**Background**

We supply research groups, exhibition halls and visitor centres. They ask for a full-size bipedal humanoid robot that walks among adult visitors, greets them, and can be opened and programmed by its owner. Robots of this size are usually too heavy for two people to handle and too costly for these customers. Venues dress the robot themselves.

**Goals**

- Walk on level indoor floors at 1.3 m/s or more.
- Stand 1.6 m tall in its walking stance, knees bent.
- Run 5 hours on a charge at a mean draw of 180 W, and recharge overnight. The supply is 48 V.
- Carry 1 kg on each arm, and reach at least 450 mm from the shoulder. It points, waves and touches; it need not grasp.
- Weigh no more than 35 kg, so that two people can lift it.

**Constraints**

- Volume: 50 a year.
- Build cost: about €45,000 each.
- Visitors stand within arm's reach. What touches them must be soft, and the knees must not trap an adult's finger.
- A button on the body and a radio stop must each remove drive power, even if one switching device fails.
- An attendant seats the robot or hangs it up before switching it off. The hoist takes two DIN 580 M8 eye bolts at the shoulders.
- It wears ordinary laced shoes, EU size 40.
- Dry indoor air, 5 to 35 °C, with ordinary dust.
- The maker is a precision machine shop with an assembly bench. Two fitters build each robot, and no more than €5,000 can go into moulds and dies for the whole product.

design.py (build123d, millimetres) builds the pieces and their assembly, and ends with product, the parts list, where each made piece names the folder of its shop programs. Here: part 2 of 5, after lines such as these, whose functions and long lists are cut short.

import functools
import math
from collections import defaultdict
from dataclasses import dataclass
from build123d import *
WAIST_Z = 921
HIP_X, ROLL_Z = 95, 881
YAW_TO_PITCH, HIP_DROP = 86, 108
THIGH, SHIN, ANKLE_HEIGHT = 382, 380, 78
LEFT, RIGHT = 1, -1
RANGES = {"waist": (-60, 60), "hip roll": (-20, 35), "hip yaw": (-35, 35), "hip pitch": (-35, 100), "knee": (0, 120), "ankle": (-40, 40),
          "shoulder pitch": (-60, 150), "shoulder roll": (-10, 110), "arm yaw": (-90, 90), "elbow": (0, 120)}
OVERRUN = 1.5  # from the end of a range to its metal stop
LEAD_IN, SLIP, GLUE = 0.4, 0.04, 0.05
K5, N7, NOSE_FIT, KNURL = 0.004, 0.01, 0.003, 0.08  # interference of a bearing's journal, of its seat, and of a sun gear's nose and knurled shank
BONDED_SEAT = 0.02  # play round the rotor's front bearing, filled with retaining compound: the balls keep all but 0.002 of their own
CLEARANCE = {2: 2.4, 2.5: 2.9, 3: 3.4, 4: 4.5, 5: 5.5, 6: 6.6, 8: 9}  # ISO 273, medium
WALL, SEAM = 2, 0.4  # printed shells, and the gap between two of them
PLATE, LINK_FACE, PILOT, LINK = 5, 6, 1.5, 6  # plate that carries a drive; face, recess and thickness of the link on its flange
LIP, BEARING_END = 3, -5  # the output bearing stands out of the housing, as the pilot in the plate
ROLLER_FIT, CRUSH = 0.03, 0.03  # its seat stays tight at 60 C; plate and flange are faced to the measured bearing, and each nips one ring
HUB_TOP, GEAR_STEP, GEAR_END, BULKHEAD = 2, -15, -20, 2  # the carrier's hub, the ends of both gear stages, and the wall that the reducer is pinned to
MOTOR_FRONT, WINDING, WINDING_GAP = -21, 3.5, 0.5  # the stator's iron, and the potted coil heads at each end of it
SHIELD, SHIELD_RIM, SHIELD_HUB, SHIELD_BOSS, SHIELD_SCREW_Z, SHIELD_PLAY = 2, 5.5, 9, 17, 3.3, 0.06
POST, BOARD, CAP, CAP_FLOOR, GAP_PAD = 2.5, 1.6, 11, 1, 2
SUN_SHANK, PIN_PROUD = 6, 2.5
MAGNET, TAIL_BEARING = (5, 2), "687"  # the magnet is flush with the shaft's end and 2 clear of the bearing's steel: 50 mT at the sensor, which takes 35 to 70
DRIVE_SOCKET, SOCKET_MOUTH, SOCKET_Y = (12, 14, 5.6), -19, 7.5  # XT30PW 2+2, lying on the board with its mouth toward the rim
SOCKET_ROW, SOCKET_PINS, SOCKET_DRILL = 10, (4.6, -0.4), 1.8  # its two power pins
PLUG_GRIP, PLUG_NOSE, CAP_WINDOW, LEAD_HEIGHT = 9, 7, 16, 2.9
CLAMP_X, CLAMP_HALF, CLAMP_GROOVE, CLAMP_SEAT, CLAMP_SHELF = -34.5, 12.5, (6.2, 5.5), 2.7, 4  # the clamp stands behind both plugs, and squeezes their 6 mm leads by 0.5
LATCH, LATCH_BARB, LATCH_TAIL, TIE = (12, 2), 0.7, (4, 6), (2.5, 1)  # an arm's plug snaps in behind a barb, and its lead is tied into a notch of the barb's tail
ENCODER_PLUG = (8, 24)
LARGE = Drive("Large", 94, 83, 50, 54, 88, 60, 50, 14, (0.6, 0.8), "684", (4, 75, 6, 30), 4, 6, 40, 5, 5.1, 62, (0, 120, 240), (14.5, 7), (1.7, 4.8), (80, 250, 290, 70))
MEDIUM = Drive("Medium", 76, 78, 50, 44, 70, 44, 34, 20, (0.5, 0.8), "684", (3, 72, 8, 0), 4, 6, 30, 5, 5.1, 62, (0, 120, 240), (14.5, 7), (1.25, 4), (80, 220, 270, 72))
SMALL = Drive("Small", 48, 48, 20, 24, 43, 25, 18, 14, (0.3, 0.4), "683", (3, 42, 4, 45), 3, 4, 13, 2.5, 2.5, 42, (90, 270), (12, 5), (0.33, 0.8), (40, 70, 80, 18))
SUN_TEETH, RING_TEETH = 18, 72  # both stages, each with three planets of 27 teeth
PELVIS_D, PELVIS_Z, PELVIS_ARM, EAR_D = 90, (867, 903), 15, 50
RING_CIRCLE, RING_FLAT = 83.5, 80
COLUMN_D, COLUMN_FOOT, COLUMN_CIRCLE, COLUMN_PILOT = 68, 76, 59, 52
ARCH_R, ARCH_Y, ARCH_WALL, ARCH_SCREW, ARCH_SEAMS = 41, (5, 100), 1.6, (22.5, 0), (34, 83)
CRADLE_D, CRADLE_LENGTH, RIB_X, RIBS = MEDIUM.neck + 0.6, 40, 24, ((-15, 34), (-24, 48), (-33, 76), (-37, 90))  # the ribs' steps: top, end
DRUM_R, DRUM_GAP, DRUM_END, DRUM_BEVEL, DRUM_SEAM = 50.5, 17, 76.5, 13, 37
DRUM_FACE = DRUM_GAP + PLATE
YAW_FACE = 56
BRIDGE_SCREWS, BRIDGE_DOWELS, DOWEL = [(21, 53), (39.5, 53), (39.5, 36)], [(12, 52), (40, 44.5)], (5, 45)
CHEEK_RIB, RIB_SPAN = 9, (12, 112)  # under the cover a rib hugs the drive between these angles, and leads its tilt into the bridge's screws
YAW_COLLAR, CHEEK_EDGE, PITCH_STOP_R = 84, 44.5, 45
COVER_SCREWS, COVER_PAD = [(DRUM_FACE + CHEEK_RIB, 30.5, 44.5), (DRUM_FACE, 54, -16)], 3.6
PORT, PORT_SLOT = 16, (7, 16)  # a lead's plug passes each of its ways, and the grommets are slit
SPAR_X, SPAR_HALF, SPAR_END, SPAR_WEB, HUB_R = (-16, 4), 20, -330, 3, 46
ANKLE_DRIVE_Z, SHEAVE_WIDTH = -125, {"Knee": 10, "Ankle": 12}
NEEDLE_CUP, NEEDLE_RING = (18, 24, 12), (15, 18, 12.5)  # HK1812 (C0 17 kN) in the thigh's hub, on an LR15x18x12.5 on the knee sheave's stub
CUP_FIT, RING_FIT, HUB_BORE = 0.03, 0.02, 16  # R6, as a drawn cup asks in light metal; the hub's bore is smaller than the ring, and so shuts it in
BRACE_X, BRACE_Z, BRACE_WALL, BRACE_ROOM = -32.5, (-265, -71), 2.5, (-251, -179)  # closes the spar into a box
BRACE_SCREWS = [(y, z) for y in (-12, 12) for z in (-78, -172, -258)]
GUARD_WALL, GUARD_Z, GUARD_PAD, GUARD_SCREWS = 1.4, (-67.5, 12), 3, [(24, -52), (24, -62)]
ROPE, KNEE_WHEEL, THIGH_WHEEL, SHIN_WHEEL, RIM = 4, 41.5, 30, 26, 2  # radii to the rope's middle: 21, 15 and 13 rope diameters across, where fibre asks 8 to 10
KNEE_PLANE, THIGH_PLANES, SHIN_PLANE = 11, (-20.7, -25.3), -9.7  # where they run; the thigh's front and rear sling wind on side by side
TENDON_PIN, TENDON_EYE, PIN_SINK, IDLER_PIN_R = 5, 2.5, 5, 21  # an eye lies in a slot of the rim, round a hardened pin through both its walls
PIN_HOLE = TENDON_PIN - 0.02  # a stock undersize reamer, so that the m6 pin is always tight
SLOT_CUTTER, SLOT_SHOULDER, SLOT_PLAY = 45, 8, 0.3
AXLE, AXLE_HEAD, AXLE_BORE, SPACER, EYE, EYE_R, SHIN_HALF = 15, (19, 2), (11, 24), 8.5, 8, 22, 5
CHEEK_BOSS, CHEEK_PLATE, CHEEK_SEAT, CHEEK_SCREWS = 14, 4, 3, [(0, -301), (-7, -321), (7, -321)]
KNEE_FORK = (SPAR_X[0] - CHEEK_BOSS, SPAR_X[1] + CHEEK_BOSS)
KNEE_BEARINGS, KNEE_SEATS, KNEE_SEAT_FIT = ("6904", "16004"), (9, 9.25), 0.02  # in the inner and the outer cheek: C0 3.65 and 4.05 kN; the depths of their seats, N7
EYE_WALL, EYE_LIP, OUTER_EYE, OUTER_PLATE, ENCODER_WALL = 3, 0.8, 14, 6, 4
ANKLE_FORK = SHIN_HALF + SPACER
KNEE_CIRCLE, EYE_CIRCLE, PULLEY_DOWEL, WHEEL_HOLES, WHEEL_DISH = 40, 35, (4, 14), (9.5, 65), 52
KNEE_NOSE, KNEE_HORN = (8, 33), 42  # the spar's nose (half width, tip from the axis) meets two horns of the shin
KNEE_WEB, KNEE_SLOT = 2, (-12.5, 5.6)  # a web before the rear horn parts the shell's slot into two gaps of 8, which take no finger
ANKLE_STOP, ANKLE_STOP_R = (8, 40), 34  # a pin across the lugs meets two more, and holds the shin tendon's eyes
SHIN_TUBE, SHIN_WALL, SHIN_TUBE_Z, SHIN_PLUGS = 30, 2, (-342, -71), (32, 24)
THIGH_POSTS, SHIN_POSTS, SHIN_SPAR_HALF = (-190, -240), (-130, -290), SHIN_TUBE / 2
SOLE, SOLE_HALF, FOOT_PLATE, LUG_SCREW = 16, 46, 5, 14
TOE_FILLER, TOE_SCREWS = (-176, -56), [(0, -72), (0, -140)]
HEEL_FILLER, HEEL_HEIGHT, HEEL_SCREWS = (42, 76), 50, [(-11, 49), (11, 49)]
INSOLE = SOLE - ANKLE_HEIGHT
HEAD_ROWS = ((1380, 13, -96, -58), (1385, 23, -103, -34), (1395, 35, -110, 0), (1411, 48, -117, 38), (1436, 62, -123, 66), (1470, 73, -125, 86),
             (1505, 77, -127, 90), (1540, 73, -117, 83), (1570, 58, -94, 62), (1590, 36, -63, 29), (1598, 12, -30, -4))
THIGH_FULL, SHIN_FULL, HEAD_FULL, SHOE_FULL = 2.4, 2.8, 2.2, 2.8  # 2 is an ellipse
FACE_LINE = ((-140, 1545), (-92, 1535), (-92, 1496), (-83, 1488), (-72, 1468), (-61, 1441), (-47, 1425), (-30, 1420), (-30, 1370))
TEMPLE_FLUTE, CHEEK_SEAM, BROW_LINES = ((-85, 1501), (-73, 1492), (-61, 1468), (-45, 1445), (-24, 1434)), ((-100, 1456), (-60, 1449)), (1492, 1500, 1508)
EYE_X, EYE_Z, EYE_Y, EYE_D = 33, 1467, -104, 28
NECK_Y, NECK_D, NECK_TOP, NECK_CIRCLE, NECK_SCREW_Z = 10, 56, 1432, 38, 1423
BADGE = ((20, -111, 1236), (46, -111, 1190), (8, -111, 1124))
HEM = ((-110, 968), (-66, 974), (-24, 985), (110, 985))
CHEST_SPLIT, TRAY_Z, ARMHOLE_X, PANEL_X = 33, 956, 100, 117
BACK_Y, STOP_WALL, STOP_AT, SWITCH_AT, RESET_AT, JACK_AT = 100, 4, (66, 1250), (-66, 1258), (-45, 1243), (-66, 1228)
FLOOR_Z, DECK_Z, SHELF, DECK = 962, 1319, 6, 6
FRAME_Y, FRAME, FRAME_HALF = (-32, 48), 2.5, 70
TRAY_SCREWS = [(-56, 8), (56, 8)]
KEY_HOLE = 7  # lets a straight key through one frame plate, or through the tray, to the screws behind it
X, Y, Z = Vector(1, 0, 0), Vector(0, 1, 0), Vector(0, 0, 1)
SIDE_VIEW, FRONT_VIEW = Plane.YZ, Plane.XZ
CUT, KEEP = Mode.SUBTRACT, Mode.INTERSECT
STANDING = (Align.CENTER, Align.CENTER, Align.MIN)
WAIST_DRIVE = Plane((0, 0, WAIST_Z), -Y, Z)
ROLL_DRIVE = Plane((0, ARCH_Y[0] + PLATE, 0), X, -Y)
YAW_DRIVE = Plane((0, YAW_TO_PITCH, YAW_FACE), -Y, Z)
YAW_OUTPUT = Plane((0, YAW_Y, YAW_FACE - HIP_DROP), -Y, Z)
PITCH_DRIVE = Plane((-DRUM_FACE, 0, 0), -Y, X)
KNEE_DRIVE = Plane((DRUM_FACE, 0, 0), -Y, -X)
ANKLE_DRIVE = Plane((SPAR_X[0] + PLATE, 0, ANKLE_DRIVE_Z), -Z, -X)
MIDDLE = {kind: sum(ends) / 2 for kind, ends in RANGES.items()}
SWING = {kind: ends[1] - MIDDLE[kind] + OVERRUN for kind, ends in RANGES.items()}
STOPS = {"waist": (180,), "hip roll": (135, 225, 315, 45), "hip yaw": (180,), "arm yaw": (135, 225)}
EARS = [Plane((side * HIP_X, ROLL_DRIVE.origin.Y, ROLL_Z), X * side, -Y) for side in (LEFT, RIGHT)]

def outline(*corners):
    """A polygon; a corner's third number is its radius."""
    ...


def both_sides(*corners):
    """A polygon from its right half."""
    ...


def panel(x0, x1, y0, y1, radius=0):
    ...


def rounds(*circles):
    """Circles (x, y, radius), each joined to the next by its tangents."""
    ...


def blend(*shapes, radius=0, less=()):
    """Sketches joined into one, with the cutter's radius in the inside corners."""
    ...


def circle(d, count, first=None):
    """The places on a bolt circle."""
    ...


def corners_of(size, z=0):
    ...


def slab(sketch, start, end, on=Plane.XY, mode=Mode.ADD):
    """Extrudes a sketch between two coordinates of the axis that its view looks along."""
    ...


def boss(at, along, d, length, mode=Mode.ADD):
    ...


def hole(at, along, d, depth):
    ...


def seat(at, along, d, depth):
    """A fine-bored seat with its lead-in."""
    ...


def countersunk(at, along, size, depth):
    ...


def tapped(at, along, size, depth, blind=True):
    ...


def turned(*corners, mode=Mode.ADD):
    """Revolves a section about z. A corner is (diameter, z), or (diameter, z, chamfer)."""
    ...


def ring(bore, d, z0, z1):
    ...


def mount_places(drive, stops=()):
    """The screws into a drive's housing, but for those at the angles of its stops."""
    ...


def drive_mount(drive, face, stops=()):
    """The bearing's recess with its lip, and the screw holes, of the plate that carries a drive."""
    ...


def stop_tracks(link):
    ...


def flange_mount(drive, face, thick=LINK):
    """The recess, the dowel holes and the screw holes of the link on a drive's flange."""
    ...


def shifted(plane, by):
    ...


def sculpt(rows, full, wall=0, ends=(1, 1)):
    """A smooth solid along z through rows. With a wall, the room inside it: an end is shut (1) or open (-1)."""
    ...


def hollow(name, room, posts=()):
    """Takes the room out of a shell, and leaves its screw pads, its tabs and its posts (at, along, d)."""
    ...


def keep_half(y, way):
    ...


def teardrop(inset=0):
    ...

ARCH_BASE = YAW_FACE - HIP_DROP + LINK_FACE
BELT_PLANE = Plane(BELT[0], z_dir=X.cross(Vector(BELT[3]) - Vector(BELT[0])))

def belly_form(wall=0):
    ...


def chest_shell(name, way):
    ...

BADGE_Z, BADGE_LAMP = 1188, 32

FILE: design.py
def make_chest():
    with BuildPart() as part:
        chest_shell("Chest", -1)
        hole((0, BADGE[0][1], BADGE_Z), Y, BADGE_LAMP, WALL)
    return part.part


def make_badge():
    face = BADGE[0][1]
    with BuildPart() as part:
        slab(both_sides(*[(x, z) for x, _, z in BADGE]), face - WALL, face, FRONT_VIEW)
        chamfer(part.faces().sort_by(Axis.Y)[0].edges(), 1)
        boss((0, face, BADGE_Z), Y, BADGE_LAMP - SEAM, WALL)
        boss((0, face - WALL, BADGE_Z), -Y, BADGE_LAMP + 6, 1.5)
        hole((0, face - WALL, BADGE_Z), -Y, BADGE_LAMP, 1.5)
    return part.part


def make_back():
    with BuildPart() as part:
        chest_shell("Back", 1)
        boss((STOP_AT[0], BACK_Y, STOP_AT[1]), -Y, 56, STOP_WALL)
        for x, z in (STOP_AT, SWITCH_AT, RESET_AT, JACK_AT):
            hole((x, BACK_Y, z), -Y, 16.3, STOP_WALL)
        for k in range(7):
            slab(panel(-32, 32, 1214 + 8 * k, 1218 + 8 * k, 1.5), BACK_Y - WALL, BACK_Y, FRONT_VIEW, CUT)
    return part.part


def belly_shell(name, way):
    add(belly_form())
    split(bisect_by=BELT_PLANE, keep=Keep.BOTTOM)
    slab(outline(*HEM, (HEM[-1][0], 940), (HEM[0][0], 940)), -100, 100, SIDE_VIEW, CUT)
    keep_half(CHEST_SPLIT, way)
    hollow(name, belly_form(WALL))


def make_belly_front():
    with BuildPart() as part:
        belly_shell("Belly front", -1)
    return part.part


def make_belly_back():
    with BuildPart() as part:
        belly_shell("Belly back", 1)
        for k in range(5):  # air inlet
            slab(panel(-32, 32, 1010 + 8 * k, 1014 + 8 * k, 1.5), 60, 80, FRONT_VIEW, CUT)
    return part.part


TRAY_PORT, TRAY_BEVEL = (22, 58), 7
TRAY_SHELVES = [Plane((side * TRAY_PORT[0], TRAY_PORT[1] - LEAD_HEIGHT, FLOOR_Z + SHELF / 2), Z, Y) for side in (LEFT, RIGHT)]  # the legs' leads are clamped here


def make_tray():
    def bevelled(wall):
        with BuildPart() as form:
            add(belly_form(wall))
            chamfer(form.faces().sort_by(Axis.Z)[0].edges(), TRAY_BEVEL - wall / 2)
        return form.part

    with BuildPart() as part:
        add(bevelled(0))
        slab(outline(*[(y, z - SEAM) for y, z in HEM], (HEM[-1][0], 940), (HEM[0][0], 940)), -100, 100, SIDE_VIEW, KEEP)
        hollow("Tray", bevelled(WALL))
        hole((0, 0, TRAY_Z), Z, COLUMN_D + 1, WALL)
        for (x, y), side in zip(TRAY_SCREWS, (RIGHT, LEFT)):
            boss((x, y, TRAY_Z), Z, 11, FLOOR_Z - TRAY_Z)
            hole((x, y, TRAY_Z), Z, CLEARANCE[3], FLOOR_Z - TRAY_Z)
            hole((x, y, TRAY_Z), Z, 6.4, FLOOR_Z - TRAY_Z - 3)
            left, right, shelf = side * TRAY_PORT[0] - CLAMP_HALF, side * TRAY_PORT[0] + CLAMP_HALF, TRAY_PORT[1] - LEAD_HEIGHT
            slab(panel(left, right, shelf - CLAMP_SHELF, shelf), TRAY_Z + 1, FLOOR_Z + 10)
            slab(panel(left, right, shelf, shelf + PORT_SLOT[0], 2), TRAY_Z, TRAY_Z + 3, mode=CUT)
        for shelf in TRAY_SHELVES:
            hole(shelf.origin, -Y, 1.7, CLAMP_SHELF)
            hole(shelf.origin, Y, KEY_HOLE, 30)
        for x, z in FLOOR_EDGE:
            hole((x, FRAME_Y[1], z), Y, KEY_HOLE, 30)
    return part.part


# ======== Head

NOSE_ROWS = ((1421, 11, -119, -98), (1432, 16, -129, -98), (1451, 13, -128, -98), (1476, 8, -124, -98))
NOSE_PIT_Z = 1436


def face_zone(gap=0):
    return outline(*[(y + gap, z + gap) for y, z in FACE_LINE], (FACE_LINE[0][0], FACE_LINE[-1][1]))


def make_face_mask():
    eyes = [Vector(side * EYE_X, EYE_Y, EYE_Z) for side in (LEFT, RIGHT)]
    with BuildPart() as part:
        add(sculpt(HEAD_ROWS, HEAD_FULL))
        slab(face_zone(), -90, 90, SIDE_VIEW, KEEP)
        with BuildPart(mode=CUT):
            slab(rounds(*[(y, z, 0.6) for y, z in CHEEK_SEAM]), -90, 90, SIDE_VIEW)
            for z in BROW_LINES:
                slab(rounds((-42, z, 1.2), (42, z, 1.2)), -140, -90, FRONT_VIEW)
            add(sculpt(HEAD_ROWS, HEAD_FULL, 0.7), mode=CUT)
        add(sculpt(NOSE_ROWS, 2))
        hollow("Face mask", sculpt(HEAD_ROWS, HEAD_FULL, WALL + 0.5), [(eye + Y * 4, -Y, EYE_D + 18) for eye in eyes])
        for eye in eyes:
            with Locations(Plane(eye, z_dir=-Y)):
                Cone(EYE_D / 2 + 1, EYE_D / 2 + 6, 26, align=STANDING, mode=CUT)
            hole(eye, Y, 14.2, 5)
        hole((0, NOSE_ROWS[1][2] - 3, NOSE_PIT_Z), Y, 4, 6)
    return part.part


EAR_AT = (-14, 1475)


def make_skull():
    with BuildPart() as room:
        add(sculpt(HEAD_ROWS, HEAD_FULL, WALL + 0.5))
        hole((0, NECK_Y, NECK_TOP + 3), -Z, NECK_D + 7, 60)
        hole((-90, NECK_Y, NECK_SCREW_Z), X, 11, 180)
    with BuildPart() as part:
        add(sculpt(HEAD_ROWS, HEAD_FULL))
        with BuildPart(mode=CUT):  # a flute behind the face's edge, and a ring round each ear
            slab(outline(*TEMPLE_FLUTE, *[(y + 2.5, z + 2.5) for y, z in TEMPLE_FLUTE[::-1]]), -90, 90, SIDE_VIEW)
            slab(blend(rounds((*EAR_AT, 28)), less=[rounds((*EAR_AT, 25))]), -90, 90, SIDE_VIEW)
            add(sculpt(HEAD_ROWS, HEAD_FULL, 1), mode=CUT)
        slab(face_zone(SEAM), -90, 90, SIDE_VIEW, CUT)
        hollow("Skull", room.part)
        hole((0, NECK_Y, NECK_TOP), -Z, NECK_D + SEAM, 70)
        hole((0, NECK_Y, NECK_TOP), Z, NECK_D - 10, 4)
        for side in (LEFT, RIGHT):
            hole((0, NECK_Y, NECK_SCREW_Z), X * side, CLEARANCE[3], 90)
            hole((side * (NECK_D / 2 + 4), NECK_Y, NECK_SCREW_Z), X * side, 6.4, 60)
    return part.part


def make_eye_camera():
    with BuildPart() as part:
        with Locations((0, 0, 1)):
            Sphere(EYE_D / 2)
        split(bisect_by=Plane.XY, keep=Keep.TOP)
        boss((0, 0, 0), -Z, 14, 18)
    return part.part


def make_neck_post():
    high = NECK_TOP - DECK_Z - DECK
    with BuildPart() as part:
        turned((22, 0), (NECK_D, 0, LEAD_IN), (NECK_D, high, 1), (NECK_D - 5, high), (NECK_D - 5, 6), (22, 6))
        for x, y in circle(NECK_CIRCLE, 4):
            tapped((x, y, 0), Z, 4, 6, blind=False)
        for side in (LEFT, RIGHT):
            tapped((side * NECK_D / 2, 0, high - NECK_TOP + NECK_SCREW_Z), -X * side, 3, 5, blind=False)
    return part.part


# ======== Joint drives: one design in three sizes

def shield_screws(drive):
    """The planes of the radial screws that hold the end shield."""
    ways = [Vector(*polar(1, angle)) for angle in drive.posts]
    return [Plane(way * drive.d / 2 + Z * (drive.end + SHIELD_SCREW_Z), z_dir=way) for way in ways]


def make_housing(drive):
    """Reducer and bearing go in from the front, the motor from the back, with a bulkhead between them."""
    wall, rim, roller_seat = GEAR_STEP - BULKHEAD, drive.end + SHIELD_RIM, drive.bearing - ROLLER_FIT
    step = [(drive.neck, GEAR_STEP), (drive.d, GEAR_STEP)] * (drive.neck != drive.d)
    with BuildPart() as part:
        turned((roller_seat, 0, LEAD_IN), (drive.neck, 0, LEAD_IN), *step, (drive.d, drive.end, LEAD_IN), (drive.shield, drive.end, LEAD_IN), (drive.shield, rim),
               (drive.stator, rim), (drive.stator, MOTOR_FRONT), (drive.stator - 2, MOTOR_FRONT), (drive.stator - 2, wall), (drive.nose + 1, wall),
               (drive.nose + 1, GEAR_STEP), (drive.reducer, GEAR_STEP), (drive.reducer, BEARING_END - 0.3), (roller_seat, BEARING_END - 0.3))
        for x, y in mount_places(drive):
            tapped((x, y, 0), -Z, drive.mount[0], drive.mount_length - PLATE + 1.5)
        for x, y in circle(drive.key_circle, 4, 0):
            hole((x, y, GEAR_STEP), -Z, drive.key_hole, BULKHEAD)
        for screw in shield_screws(drive):
            countersunk(screw.origin, -screw.z_dir, 2, 2.2)
        for side in (LEFT, RIGHT) if drive is MEDIUM else ():  # for the hip's roll cover
            tapped((side * drive.neck / 2, 0, ROLL_DRIVE.origin.Y - ARCH_SCREW[0]), -X * side, 3, 8, blind=False)
    return part.part


def make_flange(drive):
    """A cup over the carrier's hub. Its shoulder draws the bearing's inner ring against the carrier."""
    top, journal, shoulder, pilot = LINK_FACE + PILOT, drive.bore + 0.01, drive.bore + 4 - SLIP, drive.flange - SLIP
    bore, rim = BALL_BEARINGS[drive.nose_bearing][2] - 1, BEARING_END + 0.3
    step = [(pilot, PLATE), (shoulder, PLATE)] * (pilot != shoulder)
    with BuildPart() as part:
        turned((bore, top), (pilot, top, LEAD_IN), *step, (shoulder, LIP - CRUSH), (journal, LIP - CRUSH), (journal, rim, 0.3), (drive.carrier + 0.1, rim), (drive.carrier + 0.1, HUB_TOP), (bore, HUB_TOP))
        for x, y in circle(drive.output_circle, drive.screws):
            hole((x, y, top), -Z, CLEARANCE[drive.screw], top - HUB_TOP)
        for x, y in circle(drive.output_circle, 2, 0):
            hole((x, y, top), -Z, drive.pin, top - HUB_TOP)
    return part.part


def make_rotor_shaft(drive):
    front, hub, shoulder, pocket = MOTOR_FRONT + 0.5, drive.hub - GLUE, drive.end + SHIELD_HUB, drive.end + MAGNET[1]
    bore, land, _, _ = BALL_BEARINGS[TAIL_BEARING]
    with BuildPart() as part:
        turned((0, front - 8), (SUN_SHANK, front - 8), (SUN_SHANK, front), (drive.hub + 3, front), (drive.hub + 3, front - 1), (hub, front - 1), (hub, front - 7, LEAD_IN), (10.4, front - 7),
               (10.4, shoulder + 1), (land, shoulder + 1), (land, shoulder), (bore + K5, shoulder), (bore + K5, drive.end, 0.3), (MAGNET[0] + 0.1, drive.end), (MAGNET[0] + 0.1, pocket), (0, pocket))
        if drive is not SMALL:
            for x, y in circle(drive.hub / 2 + 6, 6):
                hole((x, y, front), -Z, drive.hub / 4 - 1.5, 7)
    return part.part


def posts_of(drive):
    return [polar(drive.post_circle / 2, angle) for angle in drive.posts]


def phase_pads(drive):
    x, spacing = drive.phases
    return [(x, k * spacing) for k in (-1, 0, 1)]


def thermistor_pads(drive):
    return polar(drive.board / 2 - 4.5, -52)


def make_shield(drive):
    """A slip fit in the housing and on the rotor's rear bearing. Each motor lead has a hole straight over its pad."""
    d, rim, hub = drive.shield - SHIELD_PLAY, drive.end + SHIELD_RIM, drive.end + SHIELD_HUB
    _, _, outside, width = BALL_BEARINGS[TAIL_BEARING]
    with BuildPart() as part:
        turned((outside - 2, drive.end), (d, drive.end), (d, rim, 0.2), (drive.dish, rim), (drive.dish, drive.shield_z), (SHIELD_BOSS, drive.shield_z), (SHIELD_BOSS, hub),
               (outside + 0.01, hub, 0.3), (outside + 0.01, hub - width), (outside - 2, hub - width))
        for x, y in posts_of(drive):
            boss((x, y, drive.end), -Z, 5, POST)
            tapped((x, y, drive.end - POST), Z, 2.5, POST + SHIELD, blind=False)
        for x, y in (*phase_pads(drive), thermistor_pads(drive)):
            hole((x, y, drive.end), Z, 2.8 if drive is SMALL else 4.2, SHIELD)
        for screw in shield_screws(drive):
            tapped(screw.origin, -screw.z_dir, 2, 5.2, blind=False)
    return part.part


PLUG_BACK = SOCKET_MOUTH - PLUG_GRIP - 0.1


def clamp_outline():
    """About its screw; the plugs lie toward +x."""
    front = PLUG_BACK - CLAMP_X
    return outline((front, -CLAMP_HALF), (front, CLAMP_HALF), (-0.7, CLAMP_HALF), (-3, 3), (-3, -3), (-0.7, -CLAMP_HALF))


def make_cap(drive):
    """z = 0 is the end of the housing. The plugs go in through the window at -x: on a leg's drive over the shelf of the lead clamp, on an arm's past two latches."""
    board, rim, floor = -POST - BOARD, drive.cap / 2 + 1, CAP_FLOOR - CAP
    root, tail = SOCKET_MOUTH + DRIVE_SOCKET[0] / 2, PLUG_BACK - LATCH_TAIL[1]
    barb, under = board - DRIVE_SOCKET[2] + LATCH_BARB, floor - LATCH[1]
    with BuildPart() as part:
        turned((0, -CAP), (drive.cap, -CAP, 1.5), (drive.cap, -0.2), (drive.cap - 4, -0.2), (drive.cap - 4, floor), (0, floor))
        for x, y in posts_of(drive):
            boss((x, y, board), -Z, 7.4, CAP + board - CAP_FLOOR)
            hole((x, y, board), -Z, CLEARANCE[2.5], CAP)
            hole((x, y, board - 4), -Z, 5, CAP)
        slab(panel(-rim, root, -CAP_WINDOW, CAP_WINDOW), -CAP, 0 if drive is SMALL else board, mode=CUT)
        if drive is SMALL:
            for y in (-SOCKET_Y, SOCKET_Y):
                slab(outline((root + 3, under), (-root, -CAP), (-root, floor), (PLUG_BACK, floor), (PLUG_BACK, barb), (PLUG_BACK - 1.2, barb), (PLUG_BACK - 1.2, under)),
                     y - LATCH[0] / 2, y + LATCH[0] / 2, FRONT_VIEW)
                slab(outline((PLUG_BACK, under), (PLUG_BACK, barb), (tail + 2, barb), (tail, floor), (tail, under), (tail + 1.8, under), (tail + 1.8, -CAP), (PLUG_BACK - 1.2, -CAP), (PLUG_BACK - 1.2, under)),
                     y - LATCH_TAIL[0] / 2, y + LATCH_TAIL[0] / 2, FRONT_VIEW)
        else:
            slab(blend(Pos(CLAMP_X, 0) * clamp_outline(), less=[rounds((0, 0, drive.cap / 2 - 1))]), board, -0.2)
            hole((CLAMP_X, 0, board), Z, 1.7, CLAMP_SHELF)
            slab(panel(ENCODER_PLUG[0] - 6, ENCODER_PLUG[0] + 6, ENCODER_PLUG[1], rim), -CAP, -POST, mode=CUT)
    return part.part


def make_lead_clamp():
    """z = 0 is the shelf that it is screwed to."""
    (wide, deep), high = CLAMP_GROOVE, CAP - POST - BOARD
    with BuildPart() as part:
        slab(clamp_outline(), 0, high)
        for y in (-SOCKET_Y, SOCKET_Y):
            slab(rounds((y, deep - wide / 2, wide / 2), (y, -wide, wide / 2)), -10, 10, SIDE_VIEW, CUT)
        hole((0, 0, 0), Z, 2.6, CLAMP_SEAT)
        slab(rounds((0, 0, 2.4), (-4, 0, 2.4)), CLAMP_SEAT, high, mode=CUT)
    return part.part


def make_cable_tie():
    """Drawn tight round a lead along x and the latch's tail under it."""
    (wide, thick), half, under = TIE, LATCH_TAIL[0] / 2, POST + BOARD + LEAD_HEIGHT - CAP
    with BuildPart() as part:
        slab(blend(rounds((0, 0, half + thick)), panel(-half - thick, half + thick, under - thick, 0), panel(half, half + 4, under, 0)), 0, wide, SIDE_VIEW)
        slab(blend(rounds((0, 0, half)), panel(-half, half, under, 0)), 0, wide, SIDE_VIEW, CUT)
    return part.part


def make_driver_board(drive):
    with BuildPart() as part:
        boss((0, 0, 0), Z, drive.board, BOARD)
        for x, y in posts_of(drive):
            hole((x, y, 0), Z, 2.7, BOARD)
        for y in (slot * SOCKET_Y + pin for slot in (1, -1) for pin in SOCKET_PINS):
            hole((SOCKET_MOUTH + SOCKET_ROW, y, 0), Z, SOCKET_DRILL, BOARD)
    return part.part


def gap_pad_edges(drive):
    x, spacing = drive.phases
    return x - 1.25 * spacing, -1.4 * spacing, x + 1.25 * spacing, 1.4 * spacing


def make_gap_pad(drive):
    """Leads the heat of the six transistors into the end shield, at z = 0. It is drawn free: they stand 1 high, and squeeze it by a quarter."""
    x0, y0, x1, y1 = gap_pad_edges(drive)
    with BuildPart() as part:
        slab(panel(x0, x1, y0, y1), -GAP_PAD, 0)
        for at in phase_pads(drive):
            hole((*at, 0), -Z, 2.8, POST)
    return part.part

def make_drive_socket():
    """x = 0 is its mouth, z = 0 the board."""
    length, width, high = DRIVE_SOCKET
    with BuildPart() as part:
        slab(panel(0, length, -width / 2, width / 2), -high, 0)
        slab(plug_key(), 0, PLUG_NOSE + 0.5, SIDE_VIEW, CUT)
        for y in SOCKET_PINS:
            boss((SOCKET_ROW, y, 0), Z, SOCKET_DRILL - 0.3, BOARD + 0.6)
    return part.part


def plug_key():
    half, low, top = DRIVE_SOCKET[1] / 2 - 0.8, 0.8 - DRIVE_SOCKET[2], -0.8
    return outline((-half, low), (half, low, 1.5), (half, top, 1.5), (-half, top))


def make_lead_plug():
    _, width, high = DRIVE_SOCKET
    with BuildPart() as part:
        slab(panel(-PLUG_GRIP, 0, -width / 2, width / 2), -high, -0.2)
        slab(plug_key(), 0, PLUG_NOSE, SIDE_VIEW)
    return part.part


def make_output_outer(drive):
    with BuildPart() as part:
        ring(drive.rollers + 0.1, drive.bearing, BEARING_END, LIP)
    return part.part


def make_output_inner(drive):
    with BuildPart() as part:
        ring(drive.bore, drive.rollers, BEARING_END, LIP)
    return part.part


def make_ring_gear(drive):
    """Both annuli, at their pitch circles. The first stage lies in the nose, inside the motor's coil heads. Four pins take the torque."""
    first, second = (RING_TEETH * module for module in drive.modules)
    with BuildPart() as part:
        turned((second, BEARING_END), (drive.reducer - SLIP, BEARING_END), (drive.reducer - SLIP, GEAR_STEP, 0.5), (drive.nose, GEAR_STEP), (drive.nose, GEAR_END),
               (first, GEAR_END), (first, GEAR_STEP + 1), (second, GEAR_STEP + 1))
        for x, y in circle(drive.key_circle, 4, 0):
            boss((x, y, GEAR_STEP), -Z, drive.pin - SLIP, BULKHEAD)
    return part.part


def make_carrier(drive):
    """The tapped hub stands wholly ahead of the gears. The planets of both stages are drawn as the room that they sweep"""
    first, second = (RING_TEETH * module - 0.2 for module in drive.modules)
    _, _, d, width = BALL_BEARINGS[drive.nose_bearing]
    face, step = drive.bore + 4, GEAR_STEP + 1.3
    with BuildPart() as part:
        turned((d + BONDED_SEAT, HUB_TOP), (drive.carrier, HUB_TOP, 0.3), (drive.carrier, BEARING_END), (face, BEARING_END), (face, BEARING_END - 1.5), (second, BEARING_END - 1.5), (second, step), (first, step),
               (first, GEAR_END), (drive.sun + 0.2, GEAR_END), (drive.sun + 0.2, step), (d - 2.5, step), (d - 2.5, HUB_TOP - width), (d + BONDED_SEAT, HUB_TOP - width))
        for x, y in circle(drive.output_circle, drive.screws):
            hole((x, y, HUB_TOP), -Z, drive.screw, HUB_TOP - BEARING_END)
        for x, y in circle(drive.output_circle, 2, 0):
            boss((x, y, HUB_TOP), Z, drive.pin - SLIP, LINK_FACE + PILOT + PIN_PROUD - HUB_TOP)
    return part.part


def make_sun(drive):
    """Its journal runs on through the hollow sun of the second stage, into the bearing in the carrier."""
    bore, _, _, width = BALL_BEARINGS[drive.nose_bearing]
    shank = MOTOR_FRONT + 0.5
    with BuildPart() as part:
        turned((0, HUB_TOP), (bore + NOSE_FIT, HUB_TOP, 0.3), (bore + NOSE_FIT, HUB_TOP - width), (bore + 1, HUB_TOP - width), (bore + 1, GEAR_STEP), (drive.sun, GEAR_STEP), (drive.sun, shank),
               (SUN_SHANK + KNURL, shank), (SUN_SHANK + KNURL, shank - 7, 0.3), (0, shank - 7))
    return part.part


def make_stator(drive):
    """The iron with its potted coil heads."""
    iron, inner, outer, front, back = drive.stator - GLUE, drive.gap + 1, drive.dish - 1, MOTOR_FRONT + WINDING, drive.back - WINDING
    with BuildPart() as part:
        turned((drive.gap, MOTOR_FRONT), (inner, MOTOR_FRONT), (inner, front), (outer, front, 1), (outer, MOTOR_FRONT), (iron, MOTOR_FRONT), (iron, drive.back),
               (outer, drive.back), (outer, back, 1), (inner, back), (inner, drive.back), (drive.gap, drive.back))
    return part.part


def make_rotor(drive):
    with BuildPart() as part:
        ring(drive.hub, drive.gap - 1, drive.back + 0.5, MOTOR_FRONT - 0.5)
    return part.part


# ======== Pelvis and hips

def make_pelvis():
    back = ARCH_Y[0] + PLATE - LINK_FACE
    with BuildPart() as part:
        slab(blend(rounds((0, 0, PELVIS_D / 2)), both_sides((62, back), (62, back - PELVIS_ARM), (55, back - PELVIS_ARM), (30, back - PELVIS_ARM - 20)), radius=6.5), *PELVIS_Z)
        ears = [rounds((side * HIP_X, ROLL_Z, EAR_D / 2)) for side in (LEFT, RIGHT)]
        slab(blend(panel(-HIP_X, HIP_X, *PELVIS_Z), *ears, radius=8.5), back - PELVIS_ARM, back, FRONT_VIEW)
        hole((0, 0, PELVIS_Z[0]), Z, MEDIUM.d + 0.5, PELVIS_Z[1] - PELVIS_Z[0])
        slab(panel(-CAP_WINDOW, CAP_WINDOW, 0, PELVIS_D), PELVIS_Z[0], PELVIS_NOTCH, mode=CUT)  # for the waist drive's leads
        for x, y in circle(RING_CIRCLE, 6, 0):
            hole((x, y, PELVIS_Z[0]), Z, CLEARANCE[3], PELVIS_Z[1] - PELVIS_Z[0])
        for ear in EARS:
            flange_mount(MEDIUM, ear, PELVIS_ARM)
        stop_tracks("Pelvis")
    return part.part


PELVIS_NOTCH = WAIST_Z + MEDIUM.end - POST


def make_waist_ring():
    """z = 0 is the waist drive's face."""
    foot, bore = PELVIS_Z[1] - WAIST_Z, MEDIUM.neck + 0.3
    with BuildPart() as part:
        turned((MEDIUM.lip, PLATE), (RING_FLAT, PLATE), (PELVIS_D, 0), (PELVIS_D, foot, LEAD_IN), (bore, foot, 0.3), (bore, 0), (MEDIUM.lip, 0))
        drive_mount(MEDIUM, shifted(WAIST_DRIVE, -Z * WAIST_Z), STOPS["waist"])
        for x, y in circle(RING_CIRCLE, 6, 0):
            tapped((x, y, foot), Z, 3, 10.5, blind=False)
            hole((x, y, foot + 10.5), Z, CLEARANCE[3], PLATE - foot)
    return part.part


def make_waist_column():
    top = FLOOR_Z - WAIST_Z
    with BuildPart() as part:
        turned((14, LINK_FACE), (COLUMN_FOOT, LINK_FACE), (COLUMN_FOOT, LINK_FACE + 3.5), (COLUMN_D, LINK_FACE + 6), (COLUMN_D, top, LEAD_IN), (COLUMN_PILOT - SLIP, top),
               (COLUMN_PILOT - SLIP, top + 3, LEAD_IN), (COLUMN_PILOT - 3, top + 3), (COLUMN_PILOT - 3, LINK_FACE + LINK), (14, LINK_FACE + LINK))
        flange_mount(MEDIUM, shifted(WAIST_DRIVE, -Z * WAIST_Z))
        for x, y in circle(COLUMN_CIRCLE, 6, 0):
            tapped((x, y, top), -Z, 4, 8)
        stop_tracks("Waist column")
    return part.part


def make_roll_bracket():
    """Two ribs cradle the roll drive past its three lower screws, and take the hip's pitch torque off upright and base. The base's rear edge is the yaw's stop."""
    half = ARCH_R - ARCH_WALL
    with BuildPart() as part:
        slab(rounds((0, 0, ARCH_R)), ARCH_Y[0], ARCH_Y[0] + PLATE, FRONT_VIEW)
        slab(both_sides(polar(ARCH_R, -7), (half, RIBS[0][0]), (half, ARCH_BASE)), ARCH_Y[0], ARCH_Y[0] + PLATE, FRONT_VIEW)
        for top, end in (*RIBS, (ARCH_BASE + LINK, ARCH_Y[1])):
            slab(panel(-half, half, ARCH_Y[0], end), ARCH_BASE, top)
        slab(panel(-RIB_X, RIB_X, ROLL_DRIVE.origin.Y, 2 * ARCH_Y[1], 10.5), ARCH_BASE + LINK, 0, mode=CUT)
        hole(ROLL_DRIVE.origin, Y, CRADLE_D, CRADLE_LENGTH)
        slab(panel(-16, 16, 19, 43, 10.5), ARCH_BASE, ARCH_BASE + LINK, mode=CUT)
        drive_mount(MEDIUM, ROLL_DRIVE, STOPS["hip roll"])
        flange_mount(MEDIUM, YAW_OUTPUT)
    return part.part


def make_hip_bridge():
    """Its collar round the yaw drive takes the hip's pitch and roll torques to the cheeks."""
    top, bottom, heel = YAW_FACE + PLATE, 34.5, 31.5
    with BuildPart() as part:
        slab(blend(rounds((0, YAW_TO_PITCH, YAW_COLLAR / 2)), panel(-DRUM_GAP, DRUM_GAP, 33, YAW_TO_PITCH), radius=5.3), bottom, top)
        slab(panel(-DRUM_GAP, DRUM_GAP, 8, 33), HUB_R + 1, top)
        slab(panel(-DRUM_GAP, DRUM_GAP, 35, 44), heel, bottom)
        hole(YAW_DRIVE.origin, -Z, MEDIUM.neck + 0.3, YAW_FACE - bottom)
        drive_mount(MEDIUM, YAW_DRIVE, STOPS["hip yaw"])
        for y, z in BRIDGE_SCREWS:
            for side in (LEFT, RIGHT):
                tapped((side * DRUM_GAP, y, z), -X * side, 5, 12.5)
        for y, z in BRIDGE_DOWELS:
            hole((DRUM_GAP, y, z), -X, DOWEL[0], 2 * DRUM_GAP)
    return part.part


PITCH_STOP = polar(PITCH_STOP_R, 90 - MIDDLE["hip pitch"])


def cheek_rib(play=0):
    fan = outline((0, 0), polar(90, RIB_SPAN[0] - play), (70, 70), polar(90, RIB_SPAN[1] + play))
    return blend(teardrop(WALL + SEAM - play) & fan, less=[rounds((0, 0, LARGE.neck / 2 + SEAM - play)), panel(CHEEK_EDGE + play, 110, -60, 70)])


def make_left_hip_cheek():
    top, thick = DRUM_FACE + CHEEK_RIB, PLATE + CHEEK_RIB
    with BuildPart() as part:
        slab(blend(teardrop(), less=[outline((CHEEK_EDGE, 70), (CHEEK_EDGE, -8, 6.5), (62, -8), (62, -60), (110, -60), (110, 70))]), DRUM_GAP, DRUM_FACE, SIDE_VIEW)
        slab(cheek_rib(), DRUM_FACE, top, SIDE_VIEW)
        drive_mount(LARGE, KNEE_DRIVE)
        for y, z in BRIDGE_SCREWS:
            hole((top, y, z), -X, CLEARANCE[5], thick)
        for y, z in BRIDGE_DOWELS:
            hole((top, y, z), -X, DOWEL[0], thick)
        for x, y, z in COVER_SCREWS:
            tapped((x, y, z), -X, 3, PLATE, blind=x > DRUM_FACE)
        tapped((DRUM_GAP, *PITCH_STOP), X, 4, PLATE + 2)
    return part.part


def make_right_hip_cheek():
    with BuildPart() as part:
        add(mirror(make_left_hip_cheek(), Plane.YZ, mode=Mode.PRIVATE))
    return part.part


# ======== Leg frame, wheels and tendons

NOSE_SIDE = KNEE_WEB - SHIN_HALF + 0.5


def make_thigh_spar():
    inner, outer = SPAR_X
    half, tip = KNEE_NOSE
    with BuildPart() as part:
        shank = panel(-SPAR_HALF, SPAR_HALF, SPAR_END, ANKLE_DRIVE_Z, 4)
        slab(blend(rounds((0, 0, HUB_R)), panel(-32, 32, ANKLE_DRIVE_Z, 0), rounds((0, ANKLE_DRIVE_Z, MEDIUM.neck / 2 + 5)), shank, radius=10), inner, outer, SIDE_VIEW)
        slab(both_sides((half, tip - THIGH, 1), (half, SPAR_END, 6.5), (SPAR_HALF - 5, SPAR_END), (SPAR_HALF - 5, SPAR_END + 5)), NOSE_SIDE, outer, SIDE_VIEW)
        slab(blend(rounds((0, 0, HUB_R - 4)), less=[rounds((0, 0, 14.5))]), inner + LINK, outer, SIDE_VIEW, CUT)
        slab(rounds((0, ANKLE_DRIVE_Z, MEDIUM.neck / 2 + 0.5)), inner + PLATE, outer, SIDE_VIEW, CUT)
        for half, bottom, top in ((18, -71, -47), (SPAR_HALF - 5, *BRACE_ROOM), (SPAR_HALF - 7, -293, -266)):
            slab(panel(-half, half, bottom, top, 7), inner + SPAR_WEB, outer, SIDE_VIEW, CUT)
        seat((outer, 0, 0), -X, NEEDLE_CUP[1] - CUP_FIT, NEEDLE_CUP[2])
        hole((outer, 0, 0), -X, 21, NEEDLE_CUP[2] + 1)
        seat((outer - NEEDLE_CUP[2] - 1, 0, 0), -X, HUB_BORE, outer - inner)
        flange_mount(LARGE, PITCH_DRIVE)
        drive_mount(MEDIUM, ANKLE_DRIVE)
        stop_tracks("Thigh spar")
        for y, z in CHEEK_SCREWS:
            tapped((outer, y, z), -X, 4, outer - inner, blind=False)
        for y, z in BRACE_SCREWS:
            tapped((inner, y, z), X, 5, 12)
        for y, z in GUARD_SCREWS:
            for way in (1, -1):
                tapped((outer, way * y, z), -X, 3, 7)
        for z in THIGH_POSTS:
            for way in (1, -1):
                tapped((0, way * SPAR_HALF, z), -Y * way, 3, 5, blind=False)
    return part.part


def make_thigh_brace():
    """A channel on the spar's inner side, over the ankle's sheave and between its ropes."""
    face, floor, half = SPAR_X[0], BRACE_X + BRACE_WALL, SPAR_HALF - BRACE_WALL
    with BuildPart() as part:
        slab(panel(-SPAR_HALF, SPAR_HALF, *BRACE_Z, 6), BRACE_X, face, SIDE_VIEW)
        slab(panel(-30, 30, ANKLE_DRIVE_Z - 41, ANKLE_DRIVE_Z + 41), floor, face, SIDE_VIEW, CUT)
        slab(panel(-half, half, *BRACE_ROOM, 7), floor, face, SIDE_VIEW, CUT)
        for y, z in BRACE_SCREWS:
            countersunk((BRACE_X, y, z), X, 5, face - BRACE_X)
    return part.part


def rope_guard(way):
    """Half of a sheath from the thigh's collar up round the knee's sheave. It is open toward the middle, and slides over the tensioned tendon."""
    inner, outer, room = SPAR_X[1], DRUM_GAP - 0.5, HUB_R - GUARD_WALL
    bottom, top = GUARD_Z
    with BuildPart() as part:
        slab(blend(rounds((0, 0, HUB_R)), panel(-HUB_R, HUB_R, bottom, 0), less=[rounds((0, 0, room)), panel(-50, 50, top, 50)]), inner, outer, SIDE_VIEW)
        keep_half(0, way)
        slab(panel(-room + 0.1, room - 0.1, bottom, 0), inner + GUARD_WALL, outer - GUARD_WALL, SIDE_VIEW, CUT)
        # the yaw drive comes this near at the hip's rear stop; the rope fills the notch
        slab(outline((way * 47, -12), (way * 39.5, -33), (way * 47, -40)), inner, outer, SIDE_VIEW, CUT)
        for y, z in GUARD_SCREWS:
            boss((inner, way * y, z), X, 9, GUARD_PAD)
            hole((inner, way * y, z), X, CLEARANCE[3], GUARD_PAD)
            hole((inner + GUARD_PAD, way * y, z), X, 6.2, outer)
    return part.part


def make_left_rope_guard():
    return rope_guard(-1)


def make_right_rope_guard():
    return rope_guard(1)


def encoder_mount(face, wall):
    """The way for an axle's head, and the threads for a joint encoder."""
    hole((0, 0, face), -Z, 24, wall)
    for x, y in circle(EYE_CIRCLE, 2, 90):
        tapped((x, y, face), -Z, 2.5, wall, blind=False)


def bearing_eye():
    """The seat of a bearing 6902, open toward z = 0, with a joint encoder behind it."""
    seat((0, 0, 0), Z, 28 - N7, 7)
    encoder_mount(EYE, EYE)


def knee_cheek(d, plate, eye):
    """The arm and the eye for a bearing d across. z runs outward along the knee's axis, x up the thigh."""
    screws = [(THIGH + z, y) for y, z in CHEEK_SCREWS]
    with BuildPart() as part:
        slab(blend(rounds((0, 0, d / 2 + EYE_WALL)), panel(0, 88, -13, 13, 6), radius=10), 0, plate)
        slab(rounds((0, 0, d / 2 + EYE_WALL)), 0, eye)
        slab(panel(54, 88, -13, 13, 6), -CHEEK_BOSS, 0)
        slab(panel(55, 90, -15, 15), CHEEK_SEAT, plate, mode=CUT)
        for x, y in screws:
            countersunk((x, y, CHEEK_SEAT), -Z, 4, CHEEK_SEAT + CHEEK_BOSS)
    return part.part


def make_knee_cheek():
    """The outer one. Its arm is thicker, so that both cheeks bend outward with the same moment and the axle ties them."""
    d, depth = BALL_BEARINGS[KNEE_BEARINGS[1]][2], KNEE_SEATS[1]
    with BuildPart() as part:
        add(knee_cheek(d, OUTER_PLATE, OUTER_EYE))
        seat((0, 0, 0), Z, d - KNEE_SEAT_FIT, depth)
        hole((0, 0, 0), Z, d - 2.5, OUTER_EYE - ENCODER_WALL)
        encoder_mount(OUTER_EYE, ENCODER_WALL)
    return part.part


def make_inner_knee_cheek():
    """The lip behind its bearing is open below, where the knee's cover slides past."""
    d, depth = BALL_BEARINGS[KNEE_BEARINGS[0]][2], KNEE_SEATS[0]
    with BuildPart() as part:
        add(knee_cheek(d, CHEEK_PLATE, EYE))
        slab(blend(rounds((0, 0, d / 2 + 1)), less=[outline((0, 0), (-d, d), (-d, -d))]), EYE, depth + EYE_LIP)
        seat((0, 0, 0), Z, d - KNEE_SEAT_FIT, depth)
        hole((0, 0, 0), Z, d - 2.5, depth + EYE_LIP)
    return part.part


def make_shin_spar():
    """Square tube. A fitting is bonded into each end, up to its shoulders."""
    room = SHIN_SPAR_HALF - SHIN_WALL
    with BuildPart() as part:
        slab(blend(panel(-SHIN_SPAR_HALF, SHIN_SPAR_HALF, -SHIN_SPAR_HALF, SHIN_SPAR_HALF), less=[panel(-room, room, -room, room)]), *SHIN_TUBE_Z)
        for z in SHIN_POSTS:
            tapped((0, SHIN_SPAR_HALF, z), -Y, 3, SHIN_WALL, blind=False)
    return part.part


PLUG_HALF = SHIN_SPAR_HALF - SHIN_WALL - 2 * GLUE


def beside(angle, along, aside):
    """A point (y, z) beside the ray that leans back from +z by an angle."""
    s, c = polar(1, 90 - angle)
    return along * s + aside * c, along * c - aside * s


def tube_plug(shoulder, length):
    """A forked plug that runs from z = shoulder into the shin's tube."""
    prong, root, end = PLUG_HALF - 4, shoulder + math.copysign(6, length), shoulder + length
    slab(outline((-PLUG_HALF, shoulder), (PLUG_HALF, shoulder), (PLUG_HALF, end, 1), (prong, end), (prong, root, 6), (-prong, root, 6), (-prong, end), (-PLUG_HALF, end, 1)), -PLUG_HALF, PLUG_HALF, SIDE_VIEW)


LEAD_HOLE, LEAD_BUSH, KNEE_SET_SCREW = polar(WHEEL_HOLES[1] / 2, -75), (6, 8.5), 17  # the ankle encoder's lead crosses the knee in a bush through pulley and fitting


def knee_fitting(side):
    half, shoulder, rim = KNEE_NOSE[0], SHIN_TUBE_Z[1], KNEE_WHEEL + RIM
    straight, bent = RANGES["knee"][0] - OVERRUN, RANGES["knee"][1] + OVERRUN
    neck = outline(beside(straight, 0, -half), beside(straight, KNEE_HORN, -half), (*beside(straight, KNEE_HORN, -half - 6), 2), (-27, 6, 20), (-18, shoulder), (SHIN_SPAR_HALF, shoulder),
                   (*beside(bent, KNEE_HORN, half + 6), 2), beside(bent, math.sqrt(rim**2 - half**2), half), beside(bent, 0, half))
    fan = outline((0, 0), beside(20, 80, 0), (90, 0), beside(bent, 80, half), beside(bent, 0, half))
    web = blend(rounds((0, 0, rim)) & fan, rounds((0, 0, 25)), radius=5.5)
    with BuildPart() as part:
        slab(blend(rounds((0, 0, 25)), neck, radius=5.5), -SHIN_HALF, SHIN_HALF, SIDE_VIEW)
        slab(web, -side * SHIN_HALF, side * (KNEE_WEB - SHIN_HALF), SIDE_VIEW)
        tube_plug(shoulder, -SHIN_PLUGS[0])
        seat((side * SHIN_HALF, 0, 0), -X * side, AXLE, 2 * SHIN_HALF)
        hole((SHIN_HALF, *LEAD_HOLE), -X, LEAD_BUSH[1], 2 * SHIN_HALF)
        slab(rounds((0, -47, 8), (-1, -57, 7)), -SHIN_HALF, SHIN_HALF, SIDE_VIEW, CUT)
        for y, z in circle(KNEE_CIRCLE, 6, 30):
            tapped((SHIN_HALF, y, z), -X, 4, 2 * SHIN_HALF, blind=False)
        hole((0, -KNEE_SET_SCREW, 0), -Y, CLEARANCE[5], 15)
        tapped((0, -KNEE_SET_SCREW, 0), Y, 4, KNEE_SET_SCREW, blind=False)
    return part.part


def make_left_knee_fitting():
    return knee_fitting(LEFT)


def make_right_knee_fitting():
    return knee_fitting(RIGHT)


def make_ankle_fitting():
    """About the ankle's axis."""
    shoulder, pin, lean = SHIN + SHIN_TUBE_Z[0], ANKLE_STOP[0] / 2, 180 - SWING["ankle"]
    horn = [(SHIN_SPAR_HALF, shoulder), (13, -6, 10), (*beside(lean, ANKLE_STOP_R + 3, -pin - 6), 2), beside(lean, ANKLE_STOP_R + 3, -pin), (*beside(lean, 22, -pin), 5.5)]
    with BuildPart() as part:
        slab(both_sides(*horn), -SHIN_HALF, SHIN_HALF, SIDE_VIEW)
        tube_plug(shoulder, SHIN_PLUGS[1])
        seat((SHIN_HALF, 0, 0), -X, AXLE, 2 * SHIN_HALF)
        tapped((0, -SHIN_SPAR_HALF, 0), Y, 4, SHIN_SPAR_HALF, blind=False)
    return part.part


LUG_HEIGHT = -INSOLE - FOOT_PLATE


def make_ankle_lug():
    """z runs outward along the ankle's axis, x up."""
    with BuildPart() as part:
        slab(blend(rounds((0, 0, EYE_R)), panel(-LUG_HEIGHT, 0, -EYE_R, EYE_R)), 0, EYE)
        hole((-ANKLE_STOP_R, 0, 0), Z, ANKLE_STOP[0], EYE)
        for x, y in circle(EYE_CIRCLE, 2, 0):
            hole((x, y, 0), Z, PULLEY_DOWEL[0], EYE)
        bearing_eye()
        for x, y in circle(EYE_CIRCLE, 4):
            countersunk((x, y, EYE), -Z, 3, EYE)
        for y in (-LUG_SCREW, LUG_SCREW):
            tapped((-LUG_HEIGHT, y, EYE / 2), X, 5, 12.5)
        hole((11 - LUG_HEIGHT, 0, 0), Z, 10, EYE)
    return part.part


def make_foot_plate():
    with BuildPart() as part:
        slab(rounds((0, 30, 30), (0, -136, 36)), INSOLE, INSOLE + FOOT_PLATE)
        for half, start, end, radius in ((22, -130, -82, 8), (17, -164, -147, 7), (15, 25, 42, 7)):
            slab(panel(-half, half, start, end, radius), INSOLE, INSOLE + FOOT_PLATE, mode=CUT)
        for x, y in corners_of((2 * ANKLE_FORK + EYE, 2 * LUG_SCREW)):
            countersunk((x, y, INSOLE), Z, 5, FOOT_PLATE)
        for x, y in TOE_SCREWS + HEEL_SCREWS:
            hole((x, y, INSOLE), Z, 3.2, FOOT_PLATE)
            hole((x, y, INSOLE), Z, 6.5, 3)
    return part.part


ANKLE_LANES = [ANKLE_DRIVE.origin.X - x for x in THIGH_PLANES]
GROOVES = {  # the rope's radius, and its lanes along the wheel's axis
    "Knee sheave": [(KNEE_WHEEL, [DRUM_FACE - KNEE_PLANE])], "Knee pulley": [(KNEE_WHEEL, [KNEE_PLANE])], "Ankle sheave": [(THIGH_WHEEL, ANKLE_LANES)],
    "Knee idler": [(THIGH_WHEEL, THIGH_PLANES), (SHIN_WHEEL, [SHIN_PLANE])], "Ankle pulley": [(SHIN_WHEEL, [SHIN_PLANE])]}
EYES = {  # the radii of rope and pin on the wheel, the pin's size, and how many eyes it holds
    "Knee tendon eyes": (KNEE_WHEEL, KNEE_WHEEL - PIN_SINK, TENDON_PIN, 2), "Upper thigh tendon eye": (THIGH_WHEEL, THIGH_WHEEL - PIN_SINK, TENDON_PIN, 1),
    "Lower thigh tendon eye": (THIGH_WHEEL, IDLER_PIN_R, TENDON_PIN, 1), "Upper shin tendon eyes": (SHIN_WHEEL, IDLER_PIN_R, TENDON_PIN, 2),
    "Lower shin tendon eyes": (SHIN_WHEEL, ANKLE_STOP_R, ANKLE_STOP[0], 2)}
# The thigh's wheels turn 103 degrees each way between the joints' stops. At mid travel each sling has 150 to 210 degrees of wrap, so 47 are always left
SLOTS = {  # the eye, its lane, and the angle of its pin
    "Knee sheave": [("Knee tendon eyes", DRUM_FACE - KNEE_PLANE, 0)], "Knee pulley": [("Knee tendon eyes", KNEE_PLANE, 180)],
    "Ankle sheave": [("Upper thigh tendon eye", z, angle) for z, angle in zip(ANKLE_LANES, (180, 0))],
    "Knee idler": [*[("Lower thigh tendon eye", z, angle) for z, angle in zip(THIGH_PLANES, (180, 0))], ("Upper shin tendon eyes", SHIN_PLANE, 0)]}


def eye_slot(eye):
    """A disc cutter rolls over one shoulder, sinks to under the eye on +x, and rolls out over the other: its deepest centre, the shoulders' radius and angle, and the slot's width."""
    radius, on, pin, count = EYES[eye]
    centre, shoulder, apart = on - pin / 2 - TENDON_EYE - SLOT_PLAY + SLOT_CUTTER / 2, radius - ROPE / 2 - SLOT_SHOULDER + 0.1, SLOT_CUTTER / 2 + SLOT_SHOULDER
    return centre, shoulder, math.degrees(math.acos((centre**2 + shoulder**2 - apart**2) / (2 * centre * shoulder))), count * TENDON_EYE + SLOT_PLAY


def rope_grooves(wheel):
    """Grooves of R2.1, and the slots and pin holes for the tendons' eyes."""
    for radius, lanes in GROOVES[wheel]:
        edge = ROPE / 2 + 0.1
        with BuildSketch(Plane.XZ) as section:
            add(rounds(*[(radius + 0.1, z, edge) for z in lanes]))
            add(panel(radius + 0.1, radius + 5, min(lanes) - edge, max(lanes) + edge))
        revolve(section.sketch, Axis.Z, mode=CUT)
    for eye, z, angle in SLOTS.get(wheel, ()):
        centre, shoulder, spread, width = eye_slot(eye)
        shoulders = [polar(shoulder, way * spread) for way in (1, -1)]
        mouth_of_slot = outline((centre, 0), shoulders[0], polar(90, spread), polar(90, -spread), shoulders[1])
        cutters = [(centre, 0), *[polar(shoulder + SLOT_SHOULDER + SLOT_CUTTER / 2, way * spread) for way in (1, -1)]]
        profile = blend(mouth_of_slot, *[rounds((*at, SLOT_CUTTER / 2)) for at in cutters], less=[rounds((*at, SLOT_SHOULDER)) for at in shoulders])
        slab(Rot(Z=angle) * profile, z - width / 2, z + width / 2, mode=CUT)
        hole((*polar(EYES[eye][1], angle), z - 25), Z, PIN_HOLE, 50)


def lighten(wheel, z, depth, d, on, first=15, tooling=()):
    """Holes all round, but for those that would flank a slot. The tooling holes among them are smaller."""
    slots = [polar(on / 2, angle) for _, _, angle in SLOTS[wheel]]
    for k, at in enumerate(circle(on, 12, first)):
        if all(math.dist(at, slot) > 0.3 * on for slot in slots):
            hole((*at, z), Z, CLEARANCE[6] if k in tooling else d, depth)


STUB_ROOT = DRUM_FACE - SPAR_X[1] - 0.5


def make_knee_sheave():
    """On the knee drive's flange. Its stub runs in the thigh's hub, which takes most of the tendon's pull."""
    d, back, stub, tip = 2 * (KNEE_WHEEL + RIM), LINK_FACE + SHEAVE_WIDTH["Knee"], NEEDLE_RING[0] + RING_FIT, STUB_ROOT + NEEDLE_RING[2]
    with BuildPart() as part:
        turned((10, LINK_FACE), (d, LINK_FACE, LEAD_IN), (d, back, LEAD_IN), (WHEEL_DISH, back), (WHEEL_DISH, LINK_FACE + LINK), (NEEDLE_CUP[1], LINK_FACE + LINK),
               (NEEDLE_CUP[1], STUB_ROOT), (stub, STUB_ROOT), (stub, tip, LEAD_IN), (10, tip))
        rope_grooves("Knee sheave")
        flange_mount(LARGE, Plane.XY)
        lighten("Knee sheave", LINK_FACE, SHEAVE_WIDTH["Knee"], *WHEEL_HOLES, tooling=(2, 9))
    return part.part


def make_ankle_sheave():
    d, back, dish = 2 * (THIGH_WHEEL + RIM), LINK_FACE + SHEAVE_WIDTH["Ankle"], LINK_FACE + 10
    with BuildPart() as part:
        turned((16, LINK_FACE), (d, LINK_FACE, LEAD_IN), (d, back, LEAD_IN), (40, back), (40, dish), (16, dish))
        rope_grooves("Ankle sheave")
        flange_mount(MEDIUM, Plane.XY, dish - LINK_FACE)
    return part.part


PULLEY_FACE, PULLEY_DISH = KNEE_PLANE + SHEAVE_WIDTH["Knee"] / 2, KNEE_FORK[1] - SPACER


def make_knee_pulley():
    """z is the leg's x, here and in the next two wheels. Its screws and a spacer sit in its dish."""
    d = 2 * (KNEE_WHEEL + RIM)
    with BuildPart() as part:
        turned((AXLE, SHIN_HALF), (d, SHIN_HALF, LEAD_IN), (d, PULLEY_FACE, LEAD_IN), (WHEEL_DISH, PULLEY_FACE), (WHEEL_DISH, PULLEY_DISH), (AXLE, PULLEY_DISH, LEAD_IN))
        rope_grooves("Knee pulley")
        for x, y in circle(KNEE_CIRCLE, 6, 0):
            countersunk((x, y, PULLEY_DISH), -Z, 4, PULLEY_DISH - SHIN_HALF)
        lighten("Knee pulley", SHIN_HALF, PULLEY_FACE - SHIN_HALF, *WHEEL_HOLES)
    return part.part


def make_lead_bush():
    bore, shank, body, top = LEAD_BUSH[0], LEAD_BUSH[1] - 0.2, WHEEL_HOLES[0] - 0.2, PULLEY_FACE + 1.6
    with BuildPart() as part:
        turned((bore, -SHIN_HALF, 0.3), (shank, -SHIN_HALF), (shank, SHIN_HALF + 1), (body, SHIN_HALF + 2), (body, PULLEY_FACE), (body + 2, PULLEY_FACE), (body + 2, top), (bore, top))
        fillet(part.edges().group_by(Axis.Z)[-1].sort_by(SortBy.RADIUS)[0], 1.5)
    return part.part

IDLER_SHIM, SHIM_D, IDLER_X = 1.25, 18.8, (KNEE_FORK[0] + 0.5, -SHIN_HALF - 0.5)
IDLER_BEARINGS = (KNEE_FORK[0] + IDLER_SHIM, KNEE_FORK[0] + IDLER_SHIM + 7 + SPACER)  # a bearing 6902 under each groove
TENDON_PINS = {"Knee tendon pin": SHEAVE_WIDTH["Knee"], "Thigh tendon pin": SHEAVE_WIDTH["Ankle"], "Idler pin": IDLER_X[1] - IDLER_X[0]}


def make_knee_idler():
    large, small, (inner, outer), step = 2 * (THIGH_WHEEL + RIM), 2 * (SHIN_WHEEL + RIM), IDLER_X, THIGH_PLANES[0] + ROPE
    with BuildPart() as part:
        turned((25, inner), (large, inner, LEAD_IN), (large, step, LEAD_IN), (small, step), (small, outer, LEAD_IN), (28 - N7, outer, LEAD_IN), (28 - N7, IDLER_BEARINGS[0]), (25, IDLER_BEARINGS[0]))
        rope_grooves("Knee idler")
        lighten("Knee idler", inner, outer - inner, CLEARANCE[6], 37.5, first=0)
    return part.part


def make_idler_shim():
    with BuildPart() as part:
        ring(AXLE + 0.3, SHIM_D, 0, IDLER_SHIM)
    return part.part
